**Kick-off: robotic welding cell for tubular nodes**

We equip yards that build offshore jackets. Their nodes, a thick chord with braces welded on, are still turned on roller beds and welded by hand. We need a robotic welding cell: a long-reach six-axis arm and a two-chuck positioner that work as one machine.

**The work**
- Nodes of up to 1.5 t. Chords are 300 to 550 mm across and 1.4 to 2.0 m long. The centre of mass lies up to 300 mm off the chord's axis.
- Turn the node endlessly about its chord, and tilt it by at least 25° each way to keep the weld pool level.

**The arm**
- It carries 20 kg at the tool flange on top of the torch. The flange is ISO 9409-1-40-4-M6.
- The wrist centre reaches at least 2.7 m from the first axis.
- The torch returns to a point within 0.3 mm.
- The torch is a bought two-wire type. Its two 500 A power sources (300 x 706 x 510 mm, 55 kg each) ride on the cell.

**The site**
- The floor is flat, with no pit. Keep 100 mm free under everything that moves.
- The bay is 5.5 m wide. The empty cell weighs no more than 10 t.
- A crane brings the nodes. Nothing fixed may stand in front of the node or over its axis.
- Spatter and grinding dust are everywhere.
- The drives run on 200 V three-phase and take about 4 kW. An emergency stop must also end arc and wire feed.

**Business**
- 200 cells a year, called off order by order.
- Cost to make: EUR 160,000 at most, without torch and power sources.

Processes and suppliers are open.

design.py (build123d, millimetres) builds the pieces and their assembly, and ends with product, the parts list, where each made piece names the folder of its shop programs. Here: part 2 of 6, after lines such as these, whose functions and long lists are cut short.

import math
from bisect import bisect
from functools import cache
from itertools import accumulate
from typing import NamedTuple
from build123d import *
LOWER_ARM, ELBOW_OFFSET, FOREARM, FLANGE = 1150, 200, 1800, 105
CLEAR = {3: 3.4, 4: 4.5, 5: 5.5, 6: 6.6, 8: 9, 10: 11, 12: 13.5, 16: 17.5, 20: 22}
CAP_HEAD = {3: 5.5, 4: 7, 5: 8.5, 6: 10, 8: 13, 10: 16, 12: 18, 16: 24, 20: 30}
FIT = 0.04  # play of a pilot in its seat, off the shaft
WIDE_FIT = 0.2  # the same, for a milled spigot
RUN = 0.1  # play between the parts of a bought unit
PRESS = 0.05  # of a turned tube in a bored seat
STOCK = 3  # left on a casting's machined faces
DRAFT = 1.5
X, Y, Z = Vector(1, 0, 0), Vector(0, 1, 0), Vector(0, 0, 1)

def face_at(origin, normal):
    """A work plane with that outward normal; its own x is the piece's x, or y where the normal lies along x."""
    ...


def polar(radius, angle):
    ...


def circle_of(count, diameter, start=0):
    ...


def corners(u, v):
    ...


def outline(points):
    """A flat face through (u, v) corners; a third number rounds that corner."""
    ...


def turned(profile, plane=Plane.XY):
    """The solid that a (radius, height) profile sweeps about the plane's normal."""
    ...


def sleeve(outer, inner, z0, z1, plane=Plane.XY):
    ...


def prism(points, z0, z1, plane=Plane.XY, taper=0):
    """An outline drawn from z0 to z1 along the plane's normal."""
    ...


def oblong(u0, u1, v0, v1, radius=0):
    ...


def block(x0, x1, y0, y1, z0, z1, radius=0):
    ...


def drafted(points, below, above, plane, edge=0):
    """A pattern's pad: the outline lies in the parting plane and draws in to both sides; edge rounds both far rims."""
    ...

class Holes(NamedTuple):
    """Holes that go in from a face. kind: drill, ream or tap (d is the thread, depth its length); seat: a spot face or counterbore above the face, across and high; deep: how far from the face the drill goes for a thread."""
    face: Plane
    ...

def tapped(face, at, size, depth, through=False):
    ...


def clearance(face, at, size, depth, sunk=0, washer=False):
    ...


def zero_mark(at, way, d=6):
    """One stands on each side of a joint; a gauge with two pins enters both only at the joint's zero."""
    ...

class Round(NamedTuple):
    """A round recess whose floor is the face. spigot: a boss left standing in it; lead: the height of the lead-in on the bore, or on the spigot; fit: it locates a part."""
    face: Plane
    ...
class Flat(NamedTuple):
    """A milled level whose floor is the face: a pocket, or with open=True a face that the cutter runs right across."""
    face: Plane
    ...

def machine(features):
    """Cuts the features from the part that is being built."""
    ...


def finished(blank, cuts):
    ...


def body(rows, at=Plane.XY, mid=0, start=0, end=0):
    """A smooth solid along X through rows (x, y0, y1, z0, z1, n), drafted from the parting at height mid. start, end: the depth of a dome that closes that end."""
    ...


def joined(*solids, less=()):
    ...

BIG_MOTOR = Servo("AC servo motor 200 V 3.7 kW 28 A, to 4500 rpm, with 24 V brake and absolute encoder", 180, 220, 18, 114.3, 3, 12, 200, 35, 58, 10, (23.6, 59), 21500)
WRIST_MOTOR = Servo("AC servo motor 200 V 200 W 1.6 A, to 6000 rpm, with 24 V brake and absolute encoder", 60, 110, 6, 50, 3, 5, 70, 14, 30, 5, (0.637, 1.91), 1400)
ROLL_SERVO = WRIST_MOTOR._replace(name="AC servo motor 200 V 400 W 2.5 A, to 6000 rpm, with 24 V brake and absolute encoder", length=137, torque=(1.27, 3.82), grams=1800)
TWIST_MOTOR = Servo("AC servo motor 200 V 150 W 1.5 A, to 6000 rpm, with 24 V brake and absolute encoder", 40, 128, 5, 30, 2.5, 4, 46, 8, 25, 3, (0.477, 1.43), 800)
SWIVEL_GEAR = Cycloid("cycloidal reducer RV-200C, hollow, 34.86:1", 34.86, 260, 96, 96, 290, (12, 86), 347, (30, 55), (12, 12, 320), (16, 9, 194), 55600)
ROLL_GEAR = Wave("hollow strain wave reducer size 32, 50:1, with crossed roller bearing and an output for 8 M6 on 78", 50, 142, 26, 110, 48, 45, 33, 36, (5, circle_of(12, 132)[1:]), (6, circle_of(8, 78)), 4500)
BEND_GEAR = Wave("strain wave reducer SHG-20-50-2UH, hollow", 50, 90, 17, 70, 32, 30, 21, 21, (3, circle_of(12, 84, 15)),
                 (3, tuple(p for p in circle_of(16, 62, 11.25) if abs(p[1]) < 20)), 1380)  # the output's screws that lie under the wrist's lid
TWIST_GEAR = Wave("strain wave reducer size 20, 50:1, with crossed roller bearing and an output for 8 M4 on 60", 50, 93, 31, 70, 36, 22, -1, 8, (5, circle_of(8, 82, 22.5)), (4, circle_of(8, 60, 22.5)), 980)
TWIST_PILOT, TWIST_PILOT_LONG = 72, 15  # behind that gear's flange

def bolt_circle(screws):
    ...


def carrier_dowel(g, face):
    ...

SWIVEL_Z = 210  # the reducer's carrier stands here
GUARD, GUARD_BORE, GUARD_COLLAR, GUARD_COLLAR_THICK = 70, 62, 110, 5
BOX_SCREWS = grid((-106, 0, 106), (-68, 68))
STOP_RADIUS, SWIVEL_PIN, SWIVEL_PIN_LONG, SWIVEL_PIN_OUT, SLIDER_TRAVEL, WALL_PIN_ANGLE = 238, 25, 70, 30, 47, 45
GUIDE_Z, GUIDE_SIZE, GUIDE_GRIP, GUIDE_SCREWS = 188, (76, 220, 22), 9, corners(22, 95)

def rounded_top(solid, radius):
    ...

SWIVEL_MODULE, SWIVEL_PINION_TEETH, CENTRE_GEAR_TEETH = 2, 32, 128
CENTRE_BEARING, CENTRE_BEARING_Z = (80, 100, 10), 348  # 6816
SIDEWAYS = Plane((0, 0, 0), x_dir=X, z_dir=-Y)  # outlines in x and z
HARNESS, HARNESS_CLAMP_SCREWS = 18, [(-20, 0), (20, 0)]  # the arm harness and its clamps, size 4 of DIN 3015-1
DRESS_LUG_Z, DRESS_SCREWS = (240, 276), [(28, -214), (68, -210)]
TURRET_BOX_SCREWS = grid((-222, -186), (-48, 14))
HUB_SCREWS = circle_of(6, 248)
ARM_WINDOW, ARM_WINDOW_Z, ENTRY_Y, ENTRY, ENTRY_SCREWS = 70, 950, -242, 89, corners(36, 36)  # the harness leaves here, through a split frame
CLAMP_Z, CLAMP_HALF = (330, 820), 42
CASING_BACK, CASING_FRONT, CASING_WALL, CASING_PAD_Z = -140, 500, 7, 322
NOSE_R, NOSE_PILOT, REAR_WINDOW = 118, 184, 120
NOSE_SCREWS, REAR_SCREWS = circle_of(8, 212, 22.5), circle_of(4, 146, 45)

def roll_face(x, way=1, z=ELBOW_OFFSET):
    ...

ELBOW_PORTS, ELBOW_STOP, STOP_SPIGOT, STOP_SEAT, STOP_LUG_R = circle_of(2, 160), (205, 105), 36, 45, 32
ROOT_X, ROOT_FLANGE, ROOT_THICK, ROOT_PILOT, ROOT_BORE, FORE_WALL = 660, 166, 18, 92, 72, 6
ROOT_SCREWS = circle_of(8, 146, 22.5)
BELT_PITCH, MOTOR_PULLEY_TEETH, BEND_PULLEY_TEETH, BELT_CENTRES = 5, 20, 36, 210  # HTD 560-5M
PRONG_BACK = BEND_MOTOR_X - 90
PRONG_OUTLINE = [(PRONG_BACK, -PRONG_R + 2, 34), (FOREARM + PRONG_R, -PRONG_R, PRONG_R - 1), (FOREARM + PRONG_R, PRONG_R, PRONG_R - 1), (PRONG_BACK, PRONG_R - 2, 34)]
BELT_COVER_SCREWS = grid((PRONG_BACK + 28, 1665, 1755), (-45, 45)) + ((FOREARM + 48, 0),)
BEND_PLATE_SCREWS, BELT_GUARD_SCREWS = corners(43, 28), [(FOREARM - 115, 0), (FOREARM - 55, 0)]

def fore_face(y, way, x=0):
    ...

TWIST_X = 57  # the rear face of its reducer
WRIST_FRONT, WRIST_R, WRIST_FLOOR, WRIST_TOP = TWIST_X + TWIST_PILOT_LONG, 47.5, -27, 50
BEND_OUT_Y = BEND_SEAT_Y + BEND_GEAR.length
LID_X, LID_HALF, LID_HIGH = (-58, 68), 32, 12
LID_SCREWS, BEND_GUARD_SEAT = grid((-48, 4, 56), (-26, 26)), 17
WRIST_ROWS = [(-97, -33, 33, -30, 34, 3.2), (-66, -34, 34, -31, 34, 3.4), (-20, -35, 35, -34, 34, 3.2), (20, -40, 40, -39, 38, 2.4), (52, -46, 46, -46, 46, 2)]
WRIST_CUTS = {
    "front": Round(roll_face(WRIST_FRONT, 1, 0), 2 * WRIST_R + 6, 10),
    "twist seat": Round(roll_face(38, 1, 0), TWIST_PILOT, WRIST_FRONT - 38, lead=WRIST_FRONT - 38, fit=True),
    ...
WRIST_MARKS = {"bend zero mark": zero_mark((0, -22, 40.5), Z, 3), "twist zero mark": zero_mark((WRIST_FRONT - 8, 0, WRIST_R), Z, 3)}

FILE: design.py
@cache
def wrist_housing_skin():
    barrel = turned([(0, 40), (WRIST_R - 5, 40), (WRIST_R, 50, 8), (WRIST_R, WRIST_FRONT + 2), (0, WRIST_FRONT + 4)], roll_face(0, 1, 0))
    boss = turned([(0, BEND_OUT_Y - 6), (39, BEND_OUT_Y - 6), (42, 0), (40, 18, 10), (26, 32), (0, 32)], fore_face(0, 1))
    box = drafted(oblong(LID_X[0] - 1, LID_X[1] + 1, -LID_HALF - 1.4, LID_HALF + 1.4, 9), WRIST_TOP + 2, 10, SIDEWAYS)
    return joined(body(WRIST_ROWS, SIDEWAYS, start=22), barrel, boss, box)


@cache
def wrist_housing_core():
    room = prism(oblong(-26, 26, WRIST_FLOOR, 27, 9), -62, 45, Plane((0, 0, 0), x_dir=-Z, z_dir=X))
    tail = turned([(0, -85), (21.5, -85, 5), (25, -60), (0, -60)], roll_face(0, 1, 0))
    front = turned([(0, 34), (28, 34), (TWIST_PILOT / 2 - 3, 41), (TWIST_PILOT / 2 - 3, WRIST_FRONT + 35), (0, WRIST_FRONT + 36)], roll_face(0, 1, 0))
    mouth = prism(oblong(-42, 40, -22.5, 22.5, 6), -15, -WRIST_TOP - 22, SIDEWAYS, 1)
    return joined(room, tail, front, mouth)


@cache
def make_wrist_housing():
    return finished(joined(wrist_housing_skin(), less=[wrist_housing_core()]), {**WRIST_CUTS, **WRIST_MARKS})


# ---------------------------------------------------------------- bought drive units
KEY_PLAY, BACKLASH = 0.3, 0.05


def octagon(across):
    return [(*polar(across / 2 / math.cos(math.pi / 8), 22.5 + 45 * k), across / 16) for k in range(8)]


def key_of(motor, z0, z1, play=0.0):
    return block(motor.shaft / 2 - 0.6 * motor.key, motor.shaft / 2 + 0.35 * motor.key + play, -motor.key / 2 + FIT * (not play), motor.key / 2 - FIT * (not play), z0, z1)


def motor_stations(m):
    """Depths behind the face: front bearing, winding room, rear bearing, brake room, end wall."""
    return [-round(m.length * k) for k in (0.04, 0.12, 0.5, 0.58, 0.77, 0.8)]


def sockets(m):
    """Where the power and the encoder lead enter their plugs, and their heading; the small motors have one plug for both."""
    if m.size < 100:
        return [(m.size / 2 + m.size / 14, 0, -0.7 * m.length, Z)]
    side = -1 if m is BIG_MOTOR else 1
    return [(m.size / 2 + 36, side * (46 - 0.15 * m.size), -0.62 * m.length, Y * -side), (0.31 * m.size + 30, side * (34 + 0.13 * m.size), -0.9 * m.length, Y * -side)]


@cache
def make_motor_frame(m):
    front, room, rear, brake, wall, end = motor_stations(m)
    r, seat, hole = 0.42 * m.size, m.shaft, m.shaft / 2 + 1
    with BuildPart() as part:
        add(block(-m.size / 2, m.size / 2, -m.size / 2, m.size / 2, -m.flange, 0, m.size / 10))
        add(prism(octagon(min(m.size - 2, m.screw_circle - CAP_HEAD[m.screw] - 1.5)), end, -m.flange))
        add(turned([(0, 0), (m.pilot / 2 - FIT / 2, 0), (m.pilot / 2 - FIT / 2, m.pilot_high - 0.5), (m.pilot / 2 - 0.5, m.pilot_high), (0, m.pilot_high)]))
        add(turned([(0, m.pilot_high), (hole, m.pilot_high), (hole, front), (seat, front), (seat, room), (r, room), (r, rear), (seat, rear), (seat, brake),
                    (r, brake), (r, wall), (hole, wall), (hole, end), (0, end)]), mode=Mode.SUBTRACT)
        machine([clearance(Plane.XY, m.screws, m.screw, m.flange)])
    return part.part


@cache
def make_motor_winding(m):
    _, room, rear, *_ = motor_stations(m)
    return sleeve(0.84 * m.size, 0.52 * m.size, rear + 2, room - 2)


def shaft_end(m):
    return tapped(Plane.XY.offset(m.shaft_long), [(0, 0)], {35: 8, 24: 8, 14: 4, 8: 3}[m.shaft], round(0.45 * m.shaft + 5))


@cache
def make_motor_rotor(m):
    _, room, rear, _, _, end = motor_stations(m)
    r, drum, collar = (m.shaft - FIT) / 2, 0.25 * m.size, 0.65 * m.shaft
    with BuildPart() as part:
        add(turned([(0, end - 8), (r, end - 8), (r, rear + RUN), (collar, rear + RUN), (collar, rear + 4), (drum, rear + 4), (drum, room - 4), (collar, room - 4),
                    (collar, room - RUN), (r, room - RUN), (r, m.shaft_long - 0.5), (r - 0.5, m.shaft_long), (0, m.shaft_long)]))
        add(key_of(m, 0.4 * m.shaft_long, m.shaft_long - 1.5))
        machine([shaft_end(m)])
    return part.part


@cache
def make_motor_bearing(m):
    return sleeve(2 * m.shaft, m.shaft + FIT, 0, round(0.08 * m.length) - 1)


@cache
def make_motor_brake(m):
    *_, brake, wall, _ = motor_stations(m)
    return sleeve(0.8 * m.size, m.shaft + 1, wall, brake - 2)


@cache
def make_motor_encoder(m):
    """The cap with the encoder's head in it."""
    end, r = motor_stations(m)[-1], (0.31 if m.size > 100 else 0.44) * m.size
    return turned([(r, end), (r, -m.length, 0.06 * m.size), (0, -m.length), (0, 3 - m.length), (r - 3, 3 - m.length), (r - 3, end - 12), (m.shaft / 2 + 0.5, end - 12),
                   (m.shaft / 2 + 0.5, end - 3), (r - 3, end - 3), (r - 3, end)])


@cache
def make_motor_plug(m, k=0):
    """A keyed socket with its angled plug."""
    x, y, z, heading = sockets(m)[k]
    if m.size < 100:
        return block(min(m.size - 2, m.screw_circle - CAP_HEAD[m.screw] - 1.5) / 2, x + m.size / 12, -m.size / 8, m.size / 8, z, z + 18, 1)
    d, run, foot = (36, 46, min(m.size - 2, m.screw_circle - CAP_HEAD[m.screw] - 1.5) / 2) if k == 0 else (22, 34, 0.2 * m.size)
    across = face_at((0, y + heading.Y * run, z), X)
    return joined(sleeve(d, 0, foot, x + d / 2, across), sleeve(d + 6, 0, x - d / 2 - 11, x - d / 2 - 1, across), sleeve(d - 6, 0, 0, run, face_at((x, y, z), heading)),
                  less=[sleeve(0.62 * m.size, 0, -m.length, 0)])


def cycloid_stations(g):
    """Heights of the seal's back, the wheels' room and the rear bearing's back."""
    wide = round(0.15 * g.length)
    return g.case_z[0] + 7, g.case_z[0] + 7 + wide, g.case_z[1] - wide, g.case_z[1]


def crank_pins(g):
    return circle_of(3, (g.carrier + g.hollow) / 2 - 14), 0.14 * g.carrier


def carrier_holes(g):
    return tapped(face_at((0, 0, 0), -Z), bolt_circle(g.carrier_screws), g.carrier_screws[0], 25 if g.carrier_screws[0] > 12 else 20)


O_RING, O_RING_GROOVE, O_RING_AT = 3, (2.4, 4), 8  # the groove's depth and width squeeze the cord by 20%


@cache
def make_o_ring(g):
    """It seals the case's pilot in its seat, and is drawn free."""
    with BuildPart() as part:
        with Locations((0, 0, g.flange_z[1] + O_RING_AT)):
            Torus(g.case / 2 - O_RING_GROOVE[0] + O_RING / 2, O_RING / 2)
    return part.part


@cache
def make_cycloid_case(g):
    """The ring that holds the needle rollers."""
    _, low, high, _ = cycloid_stations(g)
    (z0, z1), (f0, f1), r, bore = g.case_z, g.flange_z, (g.case - FIT) / 2, g.carrier / 2 + 4
    with BuildPart() as part:
        add(turned([(bore, z0), (r - 1, z0), (r, z0 + 1), (r, f0), (g.flange / 2, f0), (g.flange / 2, f1), (r, f1), (r, z1 - 1), (r - 1, z1), (bore, z1),
                    (bore, high), (bore - 3, high), (bore - 3, low), (bore, low)]))
        add(sleeve(g.case + 1, g.case - 2 * O_RING_GROOVE[0], f1 + O_RING_AT - O_RING_GROOVE[1] / 2, f1 + O_RING_AT + O_RING_GROOVE[1] / 2), mode=Mode.SUBTRACT)
        machine([clearance(Plane.XY.offset(f1), bolt_circle(g.case_screws), g.case_screws[0], f1 - f0)])
    return part.part


@cache
def make_cycloid_carrier(g):
    """Output flange and hold flange, with the three crankshafts between them."""
    seal, low, high, back = cycloid_stations(g)
    r, journal, hole = (g.carrier - FIT) / 2, g.carrier / 2 - 11 - FIT, g.hollow / 2
    pins, d = crank_pins(g)
    with BuildPart() as part:
        add(turned([(hole, 0), (r - 1, 0), (r, 1), (r, seal - RUN), (journal, seal - RUN), (journal, low), (hole, low)]))
        add(turned([(hole, high), (journal, high), (journal, back + RUN), (r - 5, back + RUN), (r - 5, g.length), (hole, g.length)]))
        add([sleeve(d, 0, low, high, Plane((x, y, 0))) for x, y in pins])
        machine([carrier_holes(g), *([carrier_dowel(g, face_at((0, 0, 0), -Z))] if g.dowel else [])])
    return part.part


@cache
def make_cycloid_wheel(g):
    """One of the two wheels, which stand off centre by 1.5; its lobes aren't drawn."""
    _, low, high, _ = cycloid_stations(g)
    pins, d = crank_pins(g)
    return joined(sleeve(g.carrier - 2, g.hollow + 6, 0, (high - low) / 2 - 1, Plane((1.5, 0, 0))), less=[sleeve(d, 0, -1, high, Plane((x, y, 0))) for x, y in pins])


@cache
def make_cycloid_bearing(g):
    seal, low, *_ = cycloid_stations(g)
    return sleeve(g.carrier + 8, g.carrier - 22, 0, low - seal)


@cache
def make_cycloid_seal(g):
    """Its lip is drawn free, 0.6 into the carrier."""
    return sleeve(g.carrier + 8, g.carrier - 1.2, g.case_z[0], g.case_z[0] + 6)


INPUT_WEB = 14


@cache
def make_input_gear(m, g):
    """The reducer's input gear, in its motor's frame: it is keyed on the shaft and held by an end screw."""
    return joined(turned([(m.shaft / 2 + 1, 10), (g.hollow / 2 - 1, 10), (g.hollow / 2 - 1, m.shaft_long + INPUT_WEB), (4.5, m.shaft_long + INPUT_WEB), (4.5, m.shaft_long),
                          (m.shaft / 2, m.shaft_long), (m.shaft / 2, 11)]), less=[key_of(m, 9, m.shaft_long, KEY_PLAY)])


def wave_start(w):
    return TWIST_PILOT_LONG + 2 if w is TWIST_GEAR else 6


def wave_case_holes(w):
    size, places = w.case_screws
    if w is TWIST_GEAR:
        return tapped(face_at((0, 0, 0), -Z), ADAPTER_SCREWS, 4, 9)
    return tapped(face_at((0, 0, 0), -Z), places, size, w.case_long - 5)


def wave_output_holes(w):
    size, places = w.output_screws
    return tapped(Plane.XY.offset(w.length), places, size, 2 * size + 1)


def race(w, play):
    """The crossed roller track between case and output."""
    r, z = w.output / 2 - FIT / 2 + play, (wave_start(w) + w.case_long) / 2
    return [(r, z - 2), (r + 2, z), (r, z + 2)]


@cache
def make_wave_case(w):
    r, bore, start, hole = (w.case - FIT) / 2, w.output / 2 - FIT / 2 + RUN, wave_start(w) - 1, (w.shaft + RUN) / 2
    inner = [(bore, w.case_long), *race(w, RUN)[::-1], (bore, start)]
    with BuildPart() as part:
        if w is TWIST_GEAR:
            pilot = (TWIST_PILOT - FIT) / 2
            add(turned([(ADAPTER_SPIGOT / 2, 0), (pilot - 0.5, 0), (pilot, 0.5), (pilot, TWIST_PILOT_LONG), (r, TWIST_PILOT_LONG), (r, w.case_long), *inner, (ADAPTER_SPIGOT / 2, start)]))
            machine([clearance(Plane.XY.offset(w.case_long), w.case_screws[1], w.case_screws[0], w.case_long - TWIST_PILOT_LONG)])
        else:
            add(turned([(hole, 0), (r - 0.5, 0), (r, 0.5), (r, w.case_long), *inner, (hole, start)]))
        machine([wave_case_holes(w)])
    return part.part


def wave_recess(w):
    return {ROLL_GEAR.name: 60, BEND_GEAR.name: 34, TWIST_GEAR.name: 28}[w.name]


@cache
def make_wave_output(w):
    r, start, room, hole, floor = (w.output - FIT) / 2, wave_start(w), 0.3 * w.output, (w.shaft + RUN) / 2 if w.shaft_back > 0 else 5, w.length - 8
    with BuildPart() as part:
        add(turned([(room, start), (r, start), *race(w, 0), (r, w.length - 0.5), (r - 0.5, w.length), (wave_recess(w) / 2, w.length), (wave_recess(w) / 2, w.length - 4),
                    (hole, w.length - 4), (hole, floor), (room, floor)]))
        machine([wave_output_holes(w)])
    return part.part


@cache
def make_flexspline(w):
    """The thin cup, fast to the output; its teeth aren't drawn."""
    r, mouth, floor, hole = 0.3 * w.output - 0.6, 4 if w is TWIST_GEAR else 6, w.length - 8, w.shaft / 2 + 1
    return turned([(r - 0.8, mouth), (r, mouth), (r, floor), (hole, floor), (hole, floor - 1.5), (r - 0.8, floor - 1.5)])


SHAFT_FLAT = 0.8


@cache
def make_wave_generator(w):
    """The cam in its thin ball bearing, on a hollow shaft with a flat for the set screw, or on a keyed hub."""
    r, cam, hole = w.shaft / 2 - FIT / 2, 0.3 * w.output - 1.5, w.hollow / 2
    if w is TWIST_GEAR:
        seat = TWIST_MOTOR.shaft_long - ADAPTER_THICK
        return joined(turned([(hole, 3), (r, 3), (r, 5), (cam, 5), (cam, 13), (r, 13), (r, seat + 4), (1.7, seat + 4), (1.7, seat), (hole, seat)]), less=[key_of(TWIST_MOTOR, 2, seat, KEY_PLAY)])
    back = -w.shaft_back
    return joined(turned([(hole, back), (r - 0.5, back), (r, back + 0.5), (r, 7), (cam, 7), (cam, 16), (r, 16), (r, w.length - 5), (hole, w.length - 5)]),
                  less=[block(r - SHAFT_FLAT, r + 1, -10, 10, back - 1, -2)])


def bearing_track(size, play):
    inner, outer, wide = size
    r = (inner + outer) / 4 + play - 1.5
    return [(r, 0), (r, wide / 2 - 3), (r + 3, wide / 2), (r, wide / 2 + 3), (r, wide)]


@cache
def make_inner_ring(size):
    return turned([(size[0] / 2, size[2], 0.6), (size[0] / 2, 0, 0.6), *bearing_track(size, 0)])


@cache
def make_outer_ring(size):
    return turned([(size[1] / 2, size[2], 0.6), (size[1] / 2, 0, 0.6), *bearing_track(size, RUN)])


def make_shaft_seal(size):
    """Drawn free: lip and rubber jacket stand 0.3 into tube and seat."""
    inner, outer, wide = size[0] - 0.6, size[1] + 0.6, size[2]
    return turned([(inner / 2, 0), (inner / 2 + 2, 0), (inner / 2 + 3, wide - 2), (outer / 2 - 2, wide - 2), (outer / 2 - 2, 0), (outer / 2, 0), (outer / 2, wide), (inner / 2 + 1.5, wide), (inner / 2, 2)])


# ---------------------------------------------------------------- gears and pulleys
def gear_teeth(module, teeth, z0, z1):
    """Involute teeth of 20 degrees, the first on +x."""
    pitch, backlash = module * teeth / 2, BACKLASH * module
    base, root, tip = pitch * math.cos(math.radians(20)), pitch - 1.25 * module, pitch + module

    def half(r):
        pressure = math.acos(min(base / r, 1))
        return math.degrees((math.pi * module - backlash) / 4 / pitch + math.tan(math.radians(20)) - math.radians(20) - math.tan(pressure) + pressure)

    low, edges = max(base, root + 0.3 * module), []
    foot = half(low) + math.degrees(0.2 * module / root)
    for angle in (k * 360 / teeth for k in range(teeth)):
        for way in (-1, 1):
            edges += [Edge.make_line(polar(root, angle + way * foot), polar(low, angle + way * half(low))),
                      Edge.make_three_point_arc(*(polar(r, angle + way * half(r)) for r in (low, pitch, tip)))]
        edges += [Edge.make_three_point_arc(*(polar(tip, angle + k * half(tip)) for k in (-1, 0, 1))),
                  Edge.make_three_point_arc(*(polar(root, a) for a in (angle + foot, angle + 180 / teeth, angle + 360 / teeth - foot)))]
    return Solid.extrude(Pos(0, 0, z0) * Face(Wire(edges)), (0, 0, z1 - z0))


def hub_profile(bore, z0, z1, *outside):
    """A wheel's blank: the bore with a lead-in at both ends, then the outside from z0 to z1."""
    r = bore / 2
    return [(r + 0.5, z1), (r, z1 - 0.5), (r, z0 + 0.5), (r + 0.5, z0), *outside]


def set_screw_hole(radius, z, size, bore, angle=0):
    way = Vector(*polar(1, angle), 0)
    return tapped(Plane(way * radius + Z * z, x_dir=Z, z_dir=way), [(0, 0)], size, radius - bore / 2 + 0.6, True)


class Gear(NamedTuple):
    profile: list
    module: float
    teeth: int
    teeth_z: tuple
    holes: dict
    keyed: object = None  # the motor whose key it takes


def cut_gear(gear):
    z0, z1 = gear.teeth_z
    with BuildPart() as part:
        add(turned(gear.profile))
        add(sleeve(gear.module * (gear.teeth + 4), gear.module * (gear.teeth - 2.8), z0, z1) - gear_teeth(gear.module, gear.teeth, z0 - 1, z1 + 1), mode=Mode.SUBTRACT)
        if gear.keyed:
            add(key_of(gear.keyed, -100, 100, KEY_PLAY), mode=Mode.SUBTRACT)
        machine(gear.holes.values())
    return part.part


def tip_radius(module, teeth):
    return module * (teeth + 2) / 2


# The pinions lie in their motors' frames, the roll gear in its reducer's, the centre gear in its own, with its underside at 0.
CENTRE_GEAR_Z, CENTRE_SCREWS, CENTRE_HUB_BORE, CENTRE_SEAT, CENTRE_WEB = 322, circle_of(6, 116), GUARD + 3, 86, 11
r = tip_radius(SWIVEL_MODULE, SWIVEL_PINION_TEETH)
SWIVEL_PINION = Gear(hub_profile(BIG_MOTOR.shaft, 14, 58, (26, 14), (27, 15), (27, 37), (r, 37), (r, 58)), SWIVEL_MODULE, SWIVEL_PINION_TEETH, (37, 58),
                     {"set screw": set_screw_hole(27, 25, 8, BIG_MOTOR.shaft, 90)}, BIG_MOTOR)
r = tip_radius(SWIVEL_MODULE, CENTRE_GEAR_TEETH)
CENTRE_GEAR = Gear(hub_profile(CENTRE_SEAT, 0, CENTRE_WEB, (r, 0), (r, 20), (69, 20), (68, 19), (68, CENTRE_WEB)), SWIVEL_MODULE, CENTRE_GEAR_TEETH, (0, 20),
                   {"screw holes": clearance(Plane.XY.offset(CENTRE_WEB), CENTRE_SCREWS, 8, CENTRE_WEB)})
ROLL_MODULE, ROLL_PINION_TEETH, ROLL_GEAR_TEETH = 1, 40, 72
ROLL_CENTRES = ROLL_MODULE * (ROLL_PINION_TEETH + ROLL_GEAR_TEETH) / 2
r = tip_radius(ROLL_MODULE, ROLL_PINION_TEETH)
ROLL_PINION = Gear(hub_profile(ROLL_SERVO.shaft, 11, 31, (12.5, 11), (13, 11.5), (13, 20), (r, 20), (r, 31)), ROLL_MODULE, ROLL_PINION_TEETH, (20, 31),
                   {"set screw": set_screw_hole(13, 15.5, 4, ROLL_SERVO.shaft, 90)}, ROLL_SERVO)
r = tip_radius(ROLL_MODULE, ROLL_GEAR_TEETH)
ROLL_WHEEL = Gear(hub_profile(ROLL_GEAR.shaft, -33, -12, (r, -33), (r, -23), (30, -23), (30, -12.5), (29.5, -12)), ROLL_MODULE, ROLL_GEAR_TEETH, (-33, -23),
                  {"set screw": set_screw_hole(30, -17.5, 5, ROLL_GEAR.shaft)})


@cache
def make_swivel_pinion():
    return cut_gear(SWIVEL_PINION)


@cache
def make_centre_gear():
    return cut_gear(CENTRE_GEAR)


@cache
def make_roll_pinion():
    return cut_gear(ROLL_PINION)


@cache
def make_roll_gear():
    return cut_gear(ROLL_WHEEL)


CENTRE_HUB_HOLES = tapped(Plane.XY, CENTRE_SCREWS, 8, 12, True)


@cache
def make_centre_hub():
    """The swivel reducer's hollow input, on which the centre gear sits."""
    top, low, r = CENTRE_BEARING_Z + CENTRE_BEARING[2] - CENTRE_GEAR_Z, SWIVEL_Z + SWIVEL_GEAR.length - CENTRE_GEAR_Z, CENTRE_BEARING[0] / 2
    seat, shoulder = (CENTRE_SEAT - FIT) / 2, top - CENTRE_BEARING[2]
    with BuildPart() as part:
        add(turned([(CENTRE_HUB_BORE / 2, low - 22), (SWIVEL_GEAR.hollow / 2 - RUN, low - 22), (SWIVEL_GEAR.hollow / 2 - RUN, low + RUN), (51, low + RUN), (51, -12), (68, -12), (68, 0),
                    (seat, 0), (seat, shoulder - 0.5), (seat - 0.5, shoulder), (r, shoulder), (r, top - 0.5), (r - 0.5, top), (CENTRE_HUB_BORE / 2, top)]))
        machine([CENTRE_HUB_HOLES])
    return part.part


GROOVE_R, GROOVE_DEEP, GROOVE_FLARE, GROOVE_TIP = 1.6, 2.2, 6, 0.5  # for HTD 5M belts: a round bottom, flanks that open, and round tips
BELT_BACK, BELT_WIDE, BELT_Y = 1.7, 9, -77


def pulley_radius(teeth):
    return teeth * BELT_PITCH / 2 / math.pi - 0.57


def groove_side(teeth, inset=0):
    """The +y side of the groove on +x, or a line inset from it: the centres of tip and bottom, then the tip's end on the rim and the flank's two ends."""
    r, flank = pulley_radius(teeth), Vector(*polar(1, GROOVE_FLARE))
    bottom, out = X * (r - GROOVE_DEEP + GROOVE_R), Z.cross(flank)
    start = bottom + out * (GROOVE_R + GROOVE_TIP)
    tip = start + flank * (math.sqrt(start.dot(flank) ** 2 + (r - GROOVE_TIP) ** 2 - start.length ** 2) - start.dot(flank))
    return tip, bottom, tip.normalized() * (r + inset), tip - out * (GROOVE_TIP + inset), bottom + out * (GROOVE_R - inset)


def groove_face(teeth):
    _, bottom, rim, top, foot = groove_side(teeth)
    with BuildSketch() as sketch:
        with BuildLine():
            Polyline(X * (rim.X + 2), rim + X * 2, rim)
            RadiusArc(rim, top, GROOVE_TIP)
            Line(top, foot)
            RadiusArc(foot, bottom - X * GROOVE_R, -GROOVE_R)
            mirror(about=Plane.XZ)
        make_face()
    return sketch.face()


def cut_pulley(profile, teeth, z0, z1, holes, keyed=None):
    """Its grooves run from z0 to z1."""
    with BuildPart() as part:
        add(turned(profile))
        groove = Solid.extrude(Pos(0, 0, z0) * groove_face(teeth), Z * (z1 - z0))
        add([Rot(0, 0, k * 360 / teeth) * groove for k in range(teeth)], mode=Mode.SUBTRACT)
        if keyed:
            add(key_of(keyed, -100, 100, KEY_PLAY), mode=Mode.SUBTRACT)
        machine(holes.values())
    return part.part


r = pulley_radius(MOTOR_PULLEY_TEETH)
MOTOR_PULLEY = hub_profile(WRIST_MOTOR.shaft, 18, 32.5, (r, 18), (r, 28.5), (r + 2.5, 28.5), (r + 2.5, 32.5))
MOTOR_PULLEY_Z, MOTOR_PULLEY_HOLES = (18, 28.5), {"set screw": set_screw_hole(r, 23, 4, WRIST_MOTOR.shaft, 90)}
r = pulley_radius(BEND_PULLEY_TEETH)
BEND_PULLEY = hub_profile(BEND_GEAR.shaft, -21, -6.5, (r, -21), (r, -10.5), (r + 2.5, -10.5), (r + 2.5, -6.5))
BEND_PULLEY_Z, BEND_PULLEY_HOLES = (-21, -10.5), {"set screw": set_screw_hole(r, -15.5, 4, BEND_GEAR.shaft)}


@cache
def make_motor_pulley():
    return cut_pulley(MOTOR_PULLEY, MOTOR_PULLEY_TEETH, *MOTOR_PULLEY_Z, MOTOR_PULLEY_HOLES, WRIST_MOTOR)


@cache
def make_bend_pulley():
    return cut_pulley(BEND_PULLEY, BEND_PULLEY_TEETH, *BEND_PULLEY_Z, BEND_PULLEY_HOLES)

def make_belt():
    """Its teeth aren't drawn."""
    small, large = pulley_radius(MOTOR_PULLEY_TEETH), pulley_radius(BEND_PULLEY_TEETH)
    lean = 90 + math.degrees(math.asin((large - small) / BELT_CENTRES))
    with BuildPart() as part:
        for grow, mode in ((BELT_BACK, Mode.ADD), (0.01, Mode.SUBTRACT)):
            a, b = Vector(*polar(small + grow, lean)), Vector(*polar(large + grow, lean)) + X * BELT_CENTRES
            with BuildSketch():
                with BuildLine():
                    Line(a, b)
                    ThreePointArc(b, (BELT_CENTRES + large + grow, 0), (b.X, -b.Y))
                    Line((b.X, -b.Y), (a.X, -a.Y))
                    ThreePointArc((a.X, -a.Y), (-small - grow, 0), a)
                make_face()
            extrude(amount=BELT_WIDE, dir=Z, mode=mode)
    return part.part


# ---------------------------------------------------------------- turned pieces of the arm
GUARD_TOP = 180  # above the collar's underside
GUARD_TUBE = [(GUARD_BORE / 2 + 1.5, 0), (GUARD_COLLAR / 2 - 1, 0), (GUARD_COLLAR / 2 - 0.2, 0.8), (GUARD_COLLAR / 2 - 0.2, GUARD_COLLAR_THICK), (GUARD / 2, GUARD_COLLAR_THICK),
              (GUARD / 2, GUARD_TOP - 14), (GUARD / 2 - 1, GUARD_TOP - 11), (GUARD_BORE / 2 + 1.5, GUARD_TOP - 11), (GUARD_BORE / 2, GUARD_TOP - 12.5), (GUARD_BORE / 2, 1.5)]


def make_guard_tube():
    return turned(GUARD_TUBE)


# The elbow's stop meets either edge of the lower arm, some five degrees past the range; its spigot takes the blow
STOP_PIN_D, STOP_PIN_LONG, STOP_COLLAR, STOP_SLEEVE = 44, 42, 8, 64
r, s, z = STOP_PIN_D / 2, (STOP_SPIGOT - FIT) / 2, STOP_PIN_LONG
STOP_PIN = [(CLEAR[12] / 2, 1 - STOP_SEAT), (s - 1, 1 - STOP_SEAT), (s, 2 - STOP_SEAT), (s, 0), (r + 4.5, 0), (r + 5, 0.5), (r + 5, STOP_COLLAR), (r, STOP_COLLAR), (r, z - 1), (r - 1, z), (CLEAR[12] / 2, z)]


def make_stop_pin():
    return turned(STOP_PIN)


def make_stop_sleeve():
    """Drawn free; it is stretched by 1 over the pin."""
    return sleeve(STOP_SLEEVE, STOP_PIN_D - 1, STOP_COLLAR, STOP_PIN_LONG - 2)


# The swivel stop's pins, each a u6 press fit in the turret, its slider and the slider's guide
SWIVEL_PIN_PRESS = 0.06
r, z = (SWIVEL_PIN + SWIVEL_PIN_PRESS) / 2, SWIVEL_PIN_LONG
SWIVEL_STOP_PIN = [(0, 0), (r - 1, 0), (r, 1), (r, z - 3), (r - 0.8, z), (0, z)]
SLIDER, SLIDER_HIGH, SLIDER_FOOT, SLIDER_FOOT_THICK, SLIDER_PLAY = 40, 50, 56, 8, 0.2
r, s = SLIDER / 2, SLIDER_FOOT / 2
STOP_SLIDER = [(0, 0), (s - 0.5, 0), (s, 0.5), (s, SLIDER_FOOT_THICK), (r, SLIDER_FOOT_THICK), (r, SLIDER_HIGH - 1), (r - 1, SLIDER_HIGH), (0, SLIDER_HIGH)]


def slider_slot(across):
    r = (across + SLIDER_PLAY) / 2
    return oblong(-r, r, -SLIDER_TRAVEL - across / 2, SLIDER_TRAVEL + across / 2, r - 0.2)


STOP_GUIDE = oblong(-GUIDE_SIZE[0] / 2, GUIDE_SIZE[0] / 2, -GUIDE_SIZE[1] / 2, GUIDE_SIZE[1] / 2, 6)
STOP_GUIDE_CUTS = {
    "foot slot": Flat(face_at((0, 0, SLIDER_FOOT_THICK + SLIDER_PLAY), -Z), slider_slot(SLIDER_FOOT), SLIDER_FOOT_THICK + SLIDER_PLAY),
    "neck slot": Flat(face_at((0, 0, GUIDE_SIZE[2] + 0.5), -Z), slider_slot(SLIDER), GUIDE_SIZE[2] + 0.5),
    "screw holes": clearance(Plane.XY.offset(GUIDE_GRIP), GUIDE_SCREWS, 12, GUIDE_GRIP, GUIDE_SIZE[2] - GUIDE_GRIP),
}


@cache
def make_swivel_pin():
    return turned(SWIVEL_STOP_PIN)


def make_stop_slider():
    return turned(STOP_SLIDER)


def make_stop_guide():
    return finished(prism(STOP_GUIDE, 0, GUIDE_SIZE[2]), STOP_GUIDE_CUTS)


# The roll housing's z runs forward from the casing's face, and its x points to the roll motor.
NOSE_LONG, NOSE_FLANGE, NOSE_SPIGOT, ROLL_SEAT_Z, ROLL_CHAMBER, ROLL_PLATE_THICK = 140, 20, 8, 36, 78, 10
NOSE_BEARING = (110, 150, 20)  # 6922
ROLL_PLATE_SCREWS, ROLL_PLATE_DOWELS = [polar(78, a) for a in (75, 165, 195, 285)], [polar(80, a) for a in (105, 255)]
r, s = (NOSE_PILOT - WIDE_FIT) / 2, NOSE_BEARING[1] / 2
ROLL_HOUSING = [(ROLL_CHAMBER / 2, -NOSE_SPIGOT), (r - 1, -NOSE_SPIGOT), (r, 1 - NOSE_SPIGOT), (r, 0), (NOSE_R, 0), (NOSE_R, NOSE_FLANGE - 2), (NOSE_R - 2, NOSE_FLANGE),
                (96, NOSE_FLANGE), (86, NOSE_LONG - 3), (83, NOSE_LONG), (s + 1, NOSE_LONG), (s, NOSE_LONG - 1), (s, NOSE_LONG - 21), (s - 2, NOSE_LONG - 21),
                (s - 2, ROLL_SEAT_Z + 26), (ROLL_GEAR.case / 2, ROLL_SEAT_Z + 22), (ROLL_GEAR.case / 2, ROLL_SEAT_Z), (ROLL_CHAMBER / 2, ROLL_SEAT_Z)]
NOSE_BACK = face_at((0, 0, -NOSE_SPIGOT), -Z)
ROLL_HOUSING_CUTS = {
    "pinion pocket": Round(face_at((ROLL_CENTRES, 0, 16), -Z), 50, 16 + NOSE_SPIGOT),
    "reducer screws": clearance(face_at((0, 0, ROLL_SEAT_Z - 18), -Z), ROLL_GEAR.case_screws[1], 5, 18, ROLL_SEAT_Z - 18 + NOSE_SPIGOT),
    "plate screws": tapped(NOSE_BACK, ROLL_PLATE_SCREWS, 5, 12),
    "plate dowels": Holes(NOSE_BACK, ROLL_PLATE_DOWELS, 5, 9, "ream", False),
}
# Grease goes in at one port and the air out at the other; the plate, the guard tube and its seal shut the gears' room
ROLL_PORTS = [Holes(Plane(way * 95.5 + Z * 29, x_dir=Z, z_dir=way), [(0, 0)], 8, 15, "tap", False, deep=58) for way in (Vector(*polar(1, a), 0) for a in (45, 225))]
ROLL_HOUSING_DRILLED = {"flange holes": clearance(face_at((0, 0, 0), -Z), NOSE_SCREWS, 8, NOSE_FLANGE), "grease inlet": ROLL_PORTS[0], "grease outlet": ROLL_PORTS[1],
                        "zero mark": zero_mark((-88.5, 0, NOSE_LONG - 28), -X)}


@cache
def make_roll_housing():
    return finished(turned(ROLL_HOUSING), {**ROLL_HOUSING_DRILLED, **ROLL_HOUSING_CUTS})


ROLL_PLATE_TOP = Plane.XY.offset(ROLL_PLATE_THICK)
ROLL_PLATE_HOLES = {
    "screw holes": clearance(ROLL_PLATE_TOP, ROLL_PLATE_SCREWS, 5, ROLL_PLATE_THICK),
    "dowel holes": Holes(ROLL_PLATE_TOP, ROLL_PLATE_DOWELS, 5, ROLL_PLATE_THICK, "ream"),
    "motor screws": tapped(ROLL_PLATE_TOP, [(ROLL_CENTRES + u, v) for u, v in ROLL_SERVO.screws], 5, ROLL_PLATE_THICK, True),
}
ROLL_GUARD_SEAT, ROLL_SEAL = 33, (32, 45, 7)
ROLL_PLATE_SEATS = {"motor seat": Round(Plane((ROLL_CENTRES, 0, 0)), ROLL_SERVO.pilot, ROLL_PLATE_THICK, fit=True), "guard seat": Round(Plane.XY, ROLL_GUARD_SEAT, ROLL_PLATE_THICK, fit=True)}
ROLL_PLATE_DISC = (0, 0, NOSE_PILOT - 3)


def make_roll_motor_plate():
    return flat_plate(ROLL_PLATE_THICK, ROLL_PLATE_DISC, [], [*ROLL_PLATE_HOLES.values(), *ROLL_PLATE_SEATS.values()])


ROLL_SHAFT_Z = ROLL_SEAT_Z + ROLL_GEAR.length
ROLL_SHAFT_LONG, ROLL_WEB = ROOT_X - CASING_FRONT - ROLL_SHAFT_Z, 12
r, s, z = NOSE_BEARING[0] / 2, (wave_recess(ROLL_GEAR) - FIT) / 2, NOSE_LONG - ROLL_SHAFT_Z
ROLL_SHAFT = [(19, -3), (s - 0.5, -3), (s, -2.5), (s, 0), (r - 1, 0), (r - 1, z - 23), (r + 0.01, z - 20), (r + 0.01, z), (r + 4, z), (r + 4, z + 2), (ROOT_FLANGE / 2 - 1, z + 2), (ROOT_FLANGE / 2, z + 3),
              (ROOT_FLANGE / 2, ROLL_SHAFT_LONG - 1), (ROOT_FLANGE / 2 - 1, ROLL_SHAFT_LONG), (ROOT_PILOT / 2 + 1, ROLL_SHAFT_LONG), (ROOT_PILOT / 2, ROLL_SHAFT_LONG - 1),
              (ROOT_PILOT / 2, ROLL_WEB), (ROLL_SEAL[1] / 2 + 0.5, ROLL_WEB), (ROLL_SEAL[1] / 2, ROLL_WEB - 0.5), (ROLL_SEAL[1] / 2, ROLL_WEB - ROLL_SEAL[2]), (19, ROLL_WEB - ROLL_SEAL[2])]
ROLL_SHAFT_HOLES = {"reducer screws": clearance(Plane.XY.offset(ROLL_WEB), ROLL_GEAR.output_screws[1], 6, ROLL_WEB),
                    "forearm screws": tapped(Plane.XY.offset(ROLL_SHAFT_LONG), ROOT_SCREWS, 8, ROLL_SHAFT_LONG - z - 2, True)}


def make_roll_shaft():
    return finished(turned(ROLL_SHAFT), ROLL_SHAFT_HOLES)


# Two tubes keep the wrist's leads off the fast input shafts: one stands in the roll motor's plate, one turns with the wrist
r, s, h, z = ROLL_SEAL[0] / 2, (ROLL_GUARD_SEAT + PRESS) / 2, 12.5, ROLL_PLATE_THICK + NOSE_SPIGOT + ROLL_SHAFT_Z + ROLL_WEB + 5
ROLL_GUARD = [(h + 1.5, -3), (19, -3), (19.5, -2.5), (19.5, 0), (s, 0), (s, ROLL_PLATE_THICK), (r, ROLL_PLATE_THICK + 2), (r, z - 3), (r - 1, z), (h + 1.5, z), (h, z - 1.5), (h, -1.5)]
r, s, h, z = BEND_GEAR.hollow / 2 - 1, (BEND_GUARD_SEAT + PRESS) / 2, 7, BEND_GEAR.length
BEND_GUARD = [(h + 1, -24), (r - 0.5, -24), (r, -23.5), (r, z), (s, z), (s, z + 5.5), (s - 0.3, z + 6), (h + 0.7, z + 6), (h, z + 5.3), (h, -23)]


def make_roll_guard():
    return turned(ROLL_GUARD)


def make_bend_guard():
    return turned(BEND_GUARD)


ADAPTER_THICK, ADAPTER_SPIGOT, ADAPTER_SCREWS = 10, 44, circle_of(4, 60)
s = (ADAPTER_SPIGOT - FIT) / 2
TWIST_ADAPTER = [(TWIST_MOTOR.pilot / 2 + 0.5, 0), (35, 0), (35.5, 0.5), (35.5, ADAPTER_THICK), (s, ADAPTER_THICK), (s, ADAPTER_THICK + 1.5), (s - 0.5, ADAPTER_THICK + 2),
                 (TWIST_MOTOR.pilot / 2, ADAPTER_THICK + 2), (TWIST_MOTOR.pilot / 2, 0.5)]
TWIST_ADAPTER_HOLES = {"reducer screws": clearance(face_at((0, 0, 4.5), -Z), ADAPTER_SCREWS, 4, ADAPTER_THICK - 4.5, 4.5),
                       "motor screws": tapped(face_at((0, 0, 0), -Z), TWIST_MOTOR.screws, 4, 6.2)}


def make_twist_adapter():
    return finished(turned(TWIST_ADAPTER), TWIST_ADAPTER_HOLES)


FLANGE_THICK, FLANGE_SPIGOT, FLANGE_BORE = FLANGE - TWIST_X - TWIST_GEAR.length, 50, 25  # the face is ISO 9409-1-40-4-M6
FLANGE_SCREWS, FLANGE_PIN = circle_of(4, 40, 45), [(20, 0)]
r, s, z = (FLANGE_SPIGOT - FIT) / 2, (wave_recess(TWIST_GEAR) - FIT) / 2, FLANGE_THICK
TOOL_FLANGE = [(0, -3), (s - 0.5, -3), (s, -2.5), (s, 0), (35, 0), (35, 6.5), (34.5, 7), (r, 7), (r, z - 0.5), (r - 0.5, z), (FLANGE_BORE / 2 + 0.5, z), (FLANGE_BORE / 2, z - 0.5), (FLANGE_BORE / 2, z - 6), (0, z - 6)]
TOOL_FLANGE_HOLES = {"reducer screws": clearance(Plane.XY.offset(2.8), TWIST_GEAR.output_screws[1], 4, 2.8, 4.2),
                     "tool screws": tapped(Plane.XY.offset(z), FLANGE_SCREWS, 6, z, True),
                     "pin hole": Holes(Plane.XY.offset(z), FLANGE_PIN, 6, 8, "ream", False)}
FLANGE_MARK = zero_mark((0, -35, 3.3), -Y, 3)


def make_tool_flange():
    return finished(turned(TOOL_FLANGE), {**TOOL_FLANGE_HOLES, "zero mark": FLANGE_MARK})


# ---------------------------------------------------------------- covers and small plates of the arm
def flat_plate(thick, shape, windows=(), holes=()):
    """A plate from z = 0 up. shape and windows: lists of corners, or (u, v, diameter) for round ones."""
    with BuildPart() as part:
        for k, cut in enumerate((shape, *windows)):
            solid = prism(cut, 0, thick) if isinstance(cut, list) else sleeve(cut[2], 0, 0, thick, Plane((*cut[:2], 0)))
            add(solid, mode=Mode.SUBTRACT if k else Mode.ADD)
        machine(holes)
    return part.part


def screw_windows(places, size):
    return [(u, v, CLEAR[size]) for u, v in places]


BEND_PLATE_THICK, BEND_CABLE_HOLE, TWIST_LEAD = 6, (-41, 0, 14), 5
BEND_PLATE_HOLES = {"motor screws": tapped(Plane.XY.offset(BEND_PLATE_THICK), WRIST_MOTOR.screws, 5, BEND_PLATE_THICK, True)}


def make_bend_motor_plate():
    """Its slots let the motor slide to tension the belt."""
    slots = [oblong(u - 4.5, u + 4.5, v - 2.3, v + 2.3, 2.29) for u, v in BEND_PLATE_SCREWS]
    return flat_plate(BEND_PLATE_THICK, oblong(-51.5, 51.5, -37.7, 37.7, 7), [(0, 0, WRIST_MOTOR.pilot + 0.3), BEND_CABLE_HOLE, *slots], BEND_PLATE_HOLES.values())


BELT_GUARD_Z, BELT_GUARD_THICK = 16, 1  # above the prong's face


def make_belt_guard():
    """The twist motor's two leads lie on it in loose bows, clear of belt and pulley."""
    return flat_plate(BELT_GUARD_THICK, [(FOREARM - 140, -31, 8), (FOREARM + 31, -31, 30), (FOREARM + 31, 31, 30), (FOREARM - 140, 31, 8)], [(FOREARM, 0, BEND_GEAR.hollow), *screw_windows(BELT_GUARD_SCREWS, 3)])


@cache
def make_guard_spacer():
    return sleeve(6, 3.2, 0, BELT_GUARD_Z)


COVER_HIGH, COVER_GRIP, COVER_RIM, COVER_SLOPE = 35, 10, 12, 15
BELT_COVER_CUTS = {"joint face": Flat(face_at((0, 0, 0), -Z), oblong(PRONG_BACK - 20, FOREARM + 70, -70, 70), 10, True),
                   "screw holes": clearance(Plane.XY.offset(COVER_GRIP), BELT_COVER_SCREWS, 4, COVER_GRIP, COVER_HIGH - COVER_GRIP)}


@cache
def belt_cover_skin():
    """A rim, and a crown that slopes in all round."""
    with BuildPart() as part:
        add(prism(PRONG_OUTLINE, -STOCK, COVER_RIM, taper=3))
        extrude(part.faces().sort_by(Axis.Z)[-1], COVER_HIGH - COVER_RIM, taper=math.degrees(math.atan2(COVER_SLOPE, COVER_HIGH - COVER_RIM)))
        fillet(part.faces().sort_by(Axis.Z)[-1].edges(), 8)
    return part.part


@cache
def belt_cover_core():
    room = [(PRONG_BACK + 40, -38, 18), (FOREARM - 32, -38, 8), (FOREARM - 18, -46, 14), (FOREARM + 46, -46, 45), (FOREARM + 46, 46, 45), (FOREARM - 18, 46, 14), (FOREARM - 32, 38, 8), (PRONG_BACK + 40, 38, 18)]
    deep = rounded_top(prism(oblong(PRONG_BACK + 41, FOREARM + 37, -36, 36, 34), 0, COVER_HIGH - 4, taper=8), 6)
    return joined(drafted(room, 25, STOCK + 6, Plane.XY.offset(-STOCK)), deep, less=[sleeve(11, 0, -STOCK, COVER_RIM, Plane((*BELT_COVER_SCREWS[-1], 0)))])


def make_belt_cover():
    """It lies on the prong, its z along the forearm's -y."""
    return finished(joined(belt_cover_skin(), less=[belt_cover_core()]), BELT_COVER_CUTS)


WRIST_COVER_CUTS = {"joint face": Flat(face_at((0, 0, 0), -Z), oblong(LID_X[0] - 10, LID_X[1] + 10, -45, 45), 10, True),
                    "screw holes": clearance(Plane.XY.offset(4), LID_SCREWS, 4, 4, LID_HIGH)}


@cache
def wrist_cover_skin():
    """A rim and a crown with sloping sides."""
    with BuildPart() as part:
        add(prism(oblong(LID_X[0], LID_X[1], -LID_HALF, LID_HALF, 9), -STOCK, 6, taper=DRAFT))
        for z, back, front, side in ((6, 0.3, 0.3, 0.3), (LID_HIGH + 2, 8, 24, 13)):
            with BuildSketch(Plane.XY.offset(z)):
                add(outline(oblong(LID_X[0] + back, LID_X[1] - front, side - LID_HALF, LID_HALF - side, 8.7 if z == 6 else 4)))
        loft(ruled=True)
    return part.part


@cache
def wrist_cover_core():
    room = oblong(-40, 38, -18, 18, 8)
    return joined(rounded_top(prism(room, -STOCK, LID_HIGH - 4, taper=12), 3), prism(room, -STOCK, -20, taper=DRAFT))


def make_wrist_cover():
    return finished(joined(wrist_cover_skin(), less=[wrist_cover_core()]), WRIST_COVER_CUTS)


SHEET, CASING_SHEET, GROMMET_HOLE = 3, 5, 32
SHOULDER_COVER_HOLES = {"entry screws": tapped(Plane.XY.offset(SHEET), ENTRY_SCREWS, 4, SHEET, True)}


def make_shoulder_cover():
    """The harness's plug passes its window, which a split frame then shuts."""
    return flat_plate(SHEET, (0, 0, 272), [(0, 0, ARM_WINDOW), *screw_windows(HUB_SCREWS, 6)], SHOULDER_COVER_HOLES.values())


CASING_GROMMETS, CASING_BOX_SCREWS = [(-30, 20), (30, 20)], [(-26, -26), (26, -26)]
CASING_COVER_HOLES = {"box screws": tapped(Plane.XY.offset(CASING_SHEET), CASING_BOX_SCREWS, 5, CASING_SHEET, True)}


def make_casing_cover():
    return flat_plate(CASING_SHEET, (0, 0, 172), [*((u, v, GROMMET_HOLE) for u, v in CASING_GROMMETS), *screw_windows(REAR_SCREWS, 8)], CASING_COVER_HOLES.values())


SOCKETS, BOARD_AT, BOARD_SIZE, BATTERY_AT = [(-34, 27), (-34, -27)], (72, 17), (50, 70), (72, -37)
SOCKET_WINDOW, SOCKET_SCREWS, BOARD_SCREWS, SPACER_HIGH = (112, 35), corners(65, 16), corners(20, 30), 8  # the sockets' housings are size 24 B of EN 175301-801
CONNECTOR_PLATE_HOLES = {"socket screws": tapped(Plane.XY.offset(SHEET), [(x + u, y + v) for x, y in SOCKETS for u, v in SOCKET_SCREWS], 4, SHEET, True)}


def make_connector_plate():
    small = [(BOARD_AT[0] + u, BOARD_AT[1] + v) for u, v in BOARD_SCREWS] + [(BATTERY_AT[0] + u, BATTERY_AT[1]) for u in (-24, 24)]
    long, wide = (size / 2 for size in SOCKET_WINDOW)
    windows = [oblong(u - long, u + long, v - wide, v + wide, 2) for u, v in SOCKETS]
    return flat_plate(SHEET, oblong(-118, 118, -80, 80, 8), [*windows, *screw_windows(BOX_SCREWS, 6), *screw_windows(small, 3)], CONNECTOR_PLATE_HOLES.values())


BOARD_THICK, BATTERY_PLUG, BACKUP_PLUG = 1.6, (-14, 14), (14, 0)


def make_battery_board():
    """It feeds the six encoders from the lithium pack, and has a second socket for changing the pack."""
    return flat_plate(BOARD_THICK, oblong(-BOARD_SIZE[0] / 2, BOARD_SIZE[0] / 2, -BOARD_SIZE[1] / 2, BOARD_SIZE[1] / 2), [(u, v, 3.2) for u, v in BOARD_SCREWS])


class Strip(NamedTuple):
    """Sheet bent along parallel lines: path is its mid-line in x and y, and it is wide along z. holes: (leg, distance from that leg's first corner, z, diameter)."""
    path: list
    thick: float
    radius: float
    wide: float
    holes: list = []

    def legs(self):
        points = [Vector(*p) for p in self.path]
        return [(a, (b - a).normalized(), (b - a).length) for a, b in zip(points, points[1:])]

    def bends(self):
        ways = [way for _, way, _ in self.legs()]
        return [math.degrees(math.atan2(a.cross(b).Z, a.dot(b))) for a, b in zip(ways, ways[1:])]


def bent(strip):
    legs, sides = strip.legs(), []
    for side in (1, -1):
        left = [Z.cross(way) * (side * strip.thick / 2) for _, way, _ in legs]
        knees = [(*tuple(at + (a + b) / (1 + a.normalized().dot(b.normalized())))[:2], strip.radius + strip.thick * (angle * side < 0))
                 for (at, _, _), a, b, angle in zip(legs[1:], left, left[1:], strip.bends())]
        sides += [tuple(legs[0][0] + left[0])[:2], *knees, tuple(Vector(*strip.path[-1]) + left[-1])[:2]][::side]
    with BuildPart() as part:
        add(prism(sides, -strip.wide / 2, strip.wide / 2))
        for leg, along, z, d in strip.holes:
            at, way, _ = legs[leg]
            add(sleeve(d, 0, -strip.thick, strip.thick, Plane(at + way * along + Z * z, z_dir=Z.cross(way))), mode=Mode.SUBTRACT)
    return part.part


# The two hose packs lie in half eyes between the dress bracket and its cap, so that they are changed with their plugs on
DRESS_SLEEVE, DRESS_BRACKET_THICK, DRESS_EYE, DRESS_SPLIT, DRESS_CAP = 28, 12, 34, -296, 29
DRESS_EYES, DRESS_SIDES, DRESS_CAP_SCREWS = [(25, DRESS_SPLIT), (67, DRESS_SPLIT)], (-12, 104), [(-3, 0), (95, 0)]
DRESS_BRACKET_HOLES = {"cap screws": tapped(face_at((0, DRESS_SPLIT, DRESS_BRACKET_THICK / 2), -Y), DRESS_CAP_SCREWS, 6, 14)}
DRESS_CAP_HOLES = {"screw holes": clearance(DRESS_BRACKET_HOLES["cap screws"].face.offset(DRESS_CAP), DRESS_CAP_SCREWS, 6, DRESS_CAP)}
r, z, s = DRESS_SLEEVE + 1, DRESS_SLEEVE + 1, CLAMP_HALF + 9
HOSE_CLAMP = Strip([(-s, 1), (-r, 1), (-r, z), (r, z), (r, 1), (s, 1)], 2, 2, 26, [(0, s - CLAMP_HALF, 0, CLEAR[6]), (4, CLAMP_HALF - r, 0, CLEAR[6])])


def make_dress_bracket():
    """It holds the hose packs beside the shoulder, clear of the lower arm."""
    left, right = DRESS_SIDES
    shape = [(12, -202, 6), (left, DRESS_SPLIT + 26, 20), (left, DRESS_SPLIT), (right, DRESS_SPLIT), (right, DRESS_SPLIT + 26, 20), (84, -192, 6)]
    return flat_plate(DRESS_BRACKET_THICK, shape, [*((u, v, DRESS_EYE) for u, v in DRESS_EYES), *screw_windows(DRESS_SCREWS, 8)], DRESS_BRACKET_HOLES.values())


def make_dress_cap():
    return flat_plate(DRESS_BRACKET_THICK, oblong(*DRESS_SIDES, DRESS_SPLIT - DRESS_CAP, DRESS_SPLIT), [(u, v, DRESS_EYE) for u, v in DRESS_EYES], DRESS_CAP_HOLES.values())


@cache
def make_hose_clamp():
    return bent(HOSE_CLAMP)


# ---------------------------------------------------------------- electrical fittings
def hexagon(across):
    return circle_of(6, across / math.cos(math.pi / 6))


JUNCTION_SIZE, EAR = (60, 50, 44), 3


@cache
def make_junction_box():
    """The lamp's lead plugs in here."""
    long, wide, high = JUNCTION_SIZE
    with BuildPart() as part:
        add(rounded_top(block(-long / 2, long / 2, -wide / 2, wide / 2, 0, high, 4), 2))
        add(block(-46, 46, -9, 9, 0, EAR, 6))
        machine([clearance(Plane.XY.offset(EAR), [(-38, 0), (38, 0)], 5, EAR)])
    return part.part


class Port(NamedTuple):
    """A keyed round socket on a unit's wall, with the plug of a lead of diameter d in it."""
    at: tuple
    way: Vector
    d: float

    @property
    def long(self):
        return 2 * self.d + 22

    def solid(self):
        r, z = 0.75 * self.d + 5.5, self.long
        return turned([(0, -1), (r - 2, -1), (r - 2, 6), (r, 6), (r, 0.45 * z), (r - 3, 0.45 * z), (r - 3, 0.75 * z), (self.d / 2 + 1.5, z), (0, z)], face_at(self.at, self.way))

    def station(self, way):
        """Where the lead leaves the plug (1) or enters it (-1)."""
        return (*(Vector(self.at) + self.way * self.long), self.way * way)


class Cabinet(NamedTuple):
    """A box with sockets all round. It stands on z = 0, on a foot if it has one, and its screws are sunk through it."""
    name: str
    outline: list
    high: float
    screws: list
    screw: int
    ports: dict
    grams: float
    foot: list = []


CABINET_GRIP = 8
TURRET_BOX = Cabinet("harness box with keyed plugs, 250 V, 70 A contacts for the three big motors and 10 A for the others", oblong(-330, -170, -96, 30, 8), 100, TURRET_BOX_SCREWS, 6, {
    "power": Port((-170, -66, 50), X, 22), "signal": Port((-170, -20, 46), X, 14), "backup": Port((-170, -30, 84), X, 6), "arm": Port((-298, -50, 0), -Z, HARNESS),
    "swivel power": Port((-330, -66, 36), -X, 16), "swivel encoder": Port((-330, -16, 70), -X, 8), "shoulder power": Port((-300, -16, 100), Z, 16), "shoulder encoder": Port((-256, -16, 100), Z, 8)}, 1900)
CASING_BOX = Cabinet("harness box with keyed plugs, 250 V, 70 A contacts for the elbow's motor and 10 A for the others", oblong(-70, 70, -100, -4, 8), 88, CASING_BOX_SCREWS, 5, {
    "arm": Port((-49, -72, 88), Z, HARNESS), "torch": Port((40, -72, 88), Z, 20), "roll": Port((52, -24, 88), Z, 8), "bend": Port((-52, -24, 88), Z, 8),
    "twist power": Port((-11, -24, 88), Z, TWIST_LEAD), "twist encoder": Port((11, -24, 88), Z, TWIST_LEAD),
    "elbow power": Port((70, -30, 40), X, 14), "elbow encoder": Port((70, -70, 40), X, 8)}, 1100, oblong(-40, 40, -42, -8, 4))
WALL_BOX = Cabinet("motor box with keyed plugs, 250 V, 70 A contacts", oblong(-200, 200, -100, 100, 10), 130, corners(175, 75), 8, {
    **{(name, side): Port((side * x, v, 65), Y * math.copysign(1, v), d) for side in (-1, 1)
       for name, x, v, d in (("tilt power", 70, -100, 12), ("tilt encoder", 24, -100, 8), ("chuck power", 22, 100, 12), ("chuck encoder", 58, 100, 8), ("feed", 94, 100, 12), ("earth", 135, 100, 6))},
    "overtravel": Port((200, 0, 65), X, 6), "cabinet power": Port((-60, 0, 130), Z, 26), "cabinet signal": Port((60, 0, 130), Z, 16)}, 6500)
SUPPLY_EAR, SUPPLY_BOLTS = 6, [(-87, -30), (87, -30)]
SUPPLY_BOX = Cabinet("supply box with an isolator and a stop contactor 400 V 63 A for each power source, and keyed plugs for mains, control and gas", oblong(-130, 130, 0, 230, 8), 150, [], 12, {
    **{(name, side): Port((side * 130, y, z), X * side, d) for side in (-1, 1) for name, y, z, d in (("control", 30, 60, 8), ("gas", 75, 60, 10), ("mains", 170, 75, 22))},
    "cabinet mains": Port((-60, 230, 75), Y, 30), "cabinet control": Port((20, 230, 75), Y, 12), "cabinet gas": Port((80, 230, 75), Y, 10)}, 7000)


@cache
def make_turret_box():
    return cabinet(TURRET_BOX)


# A plate on the casing box's side carries the clamp that takes the harness's pull off its plug
HARNESS_CLAMP, CLAMP_PLATE_THICK, CLAMP_PLATE_SCREWS, CLAMP_PLATE_AT = (59, 30, 21), 6, [(0, 35), (0, 70)], 166  # a half's length, width and height
CLAMP_PLATE_FACE = face_at(Vector(*CASING_BOX.ports["arm"].at[:2]) - X * HARNESS_CLAMP[2], X)
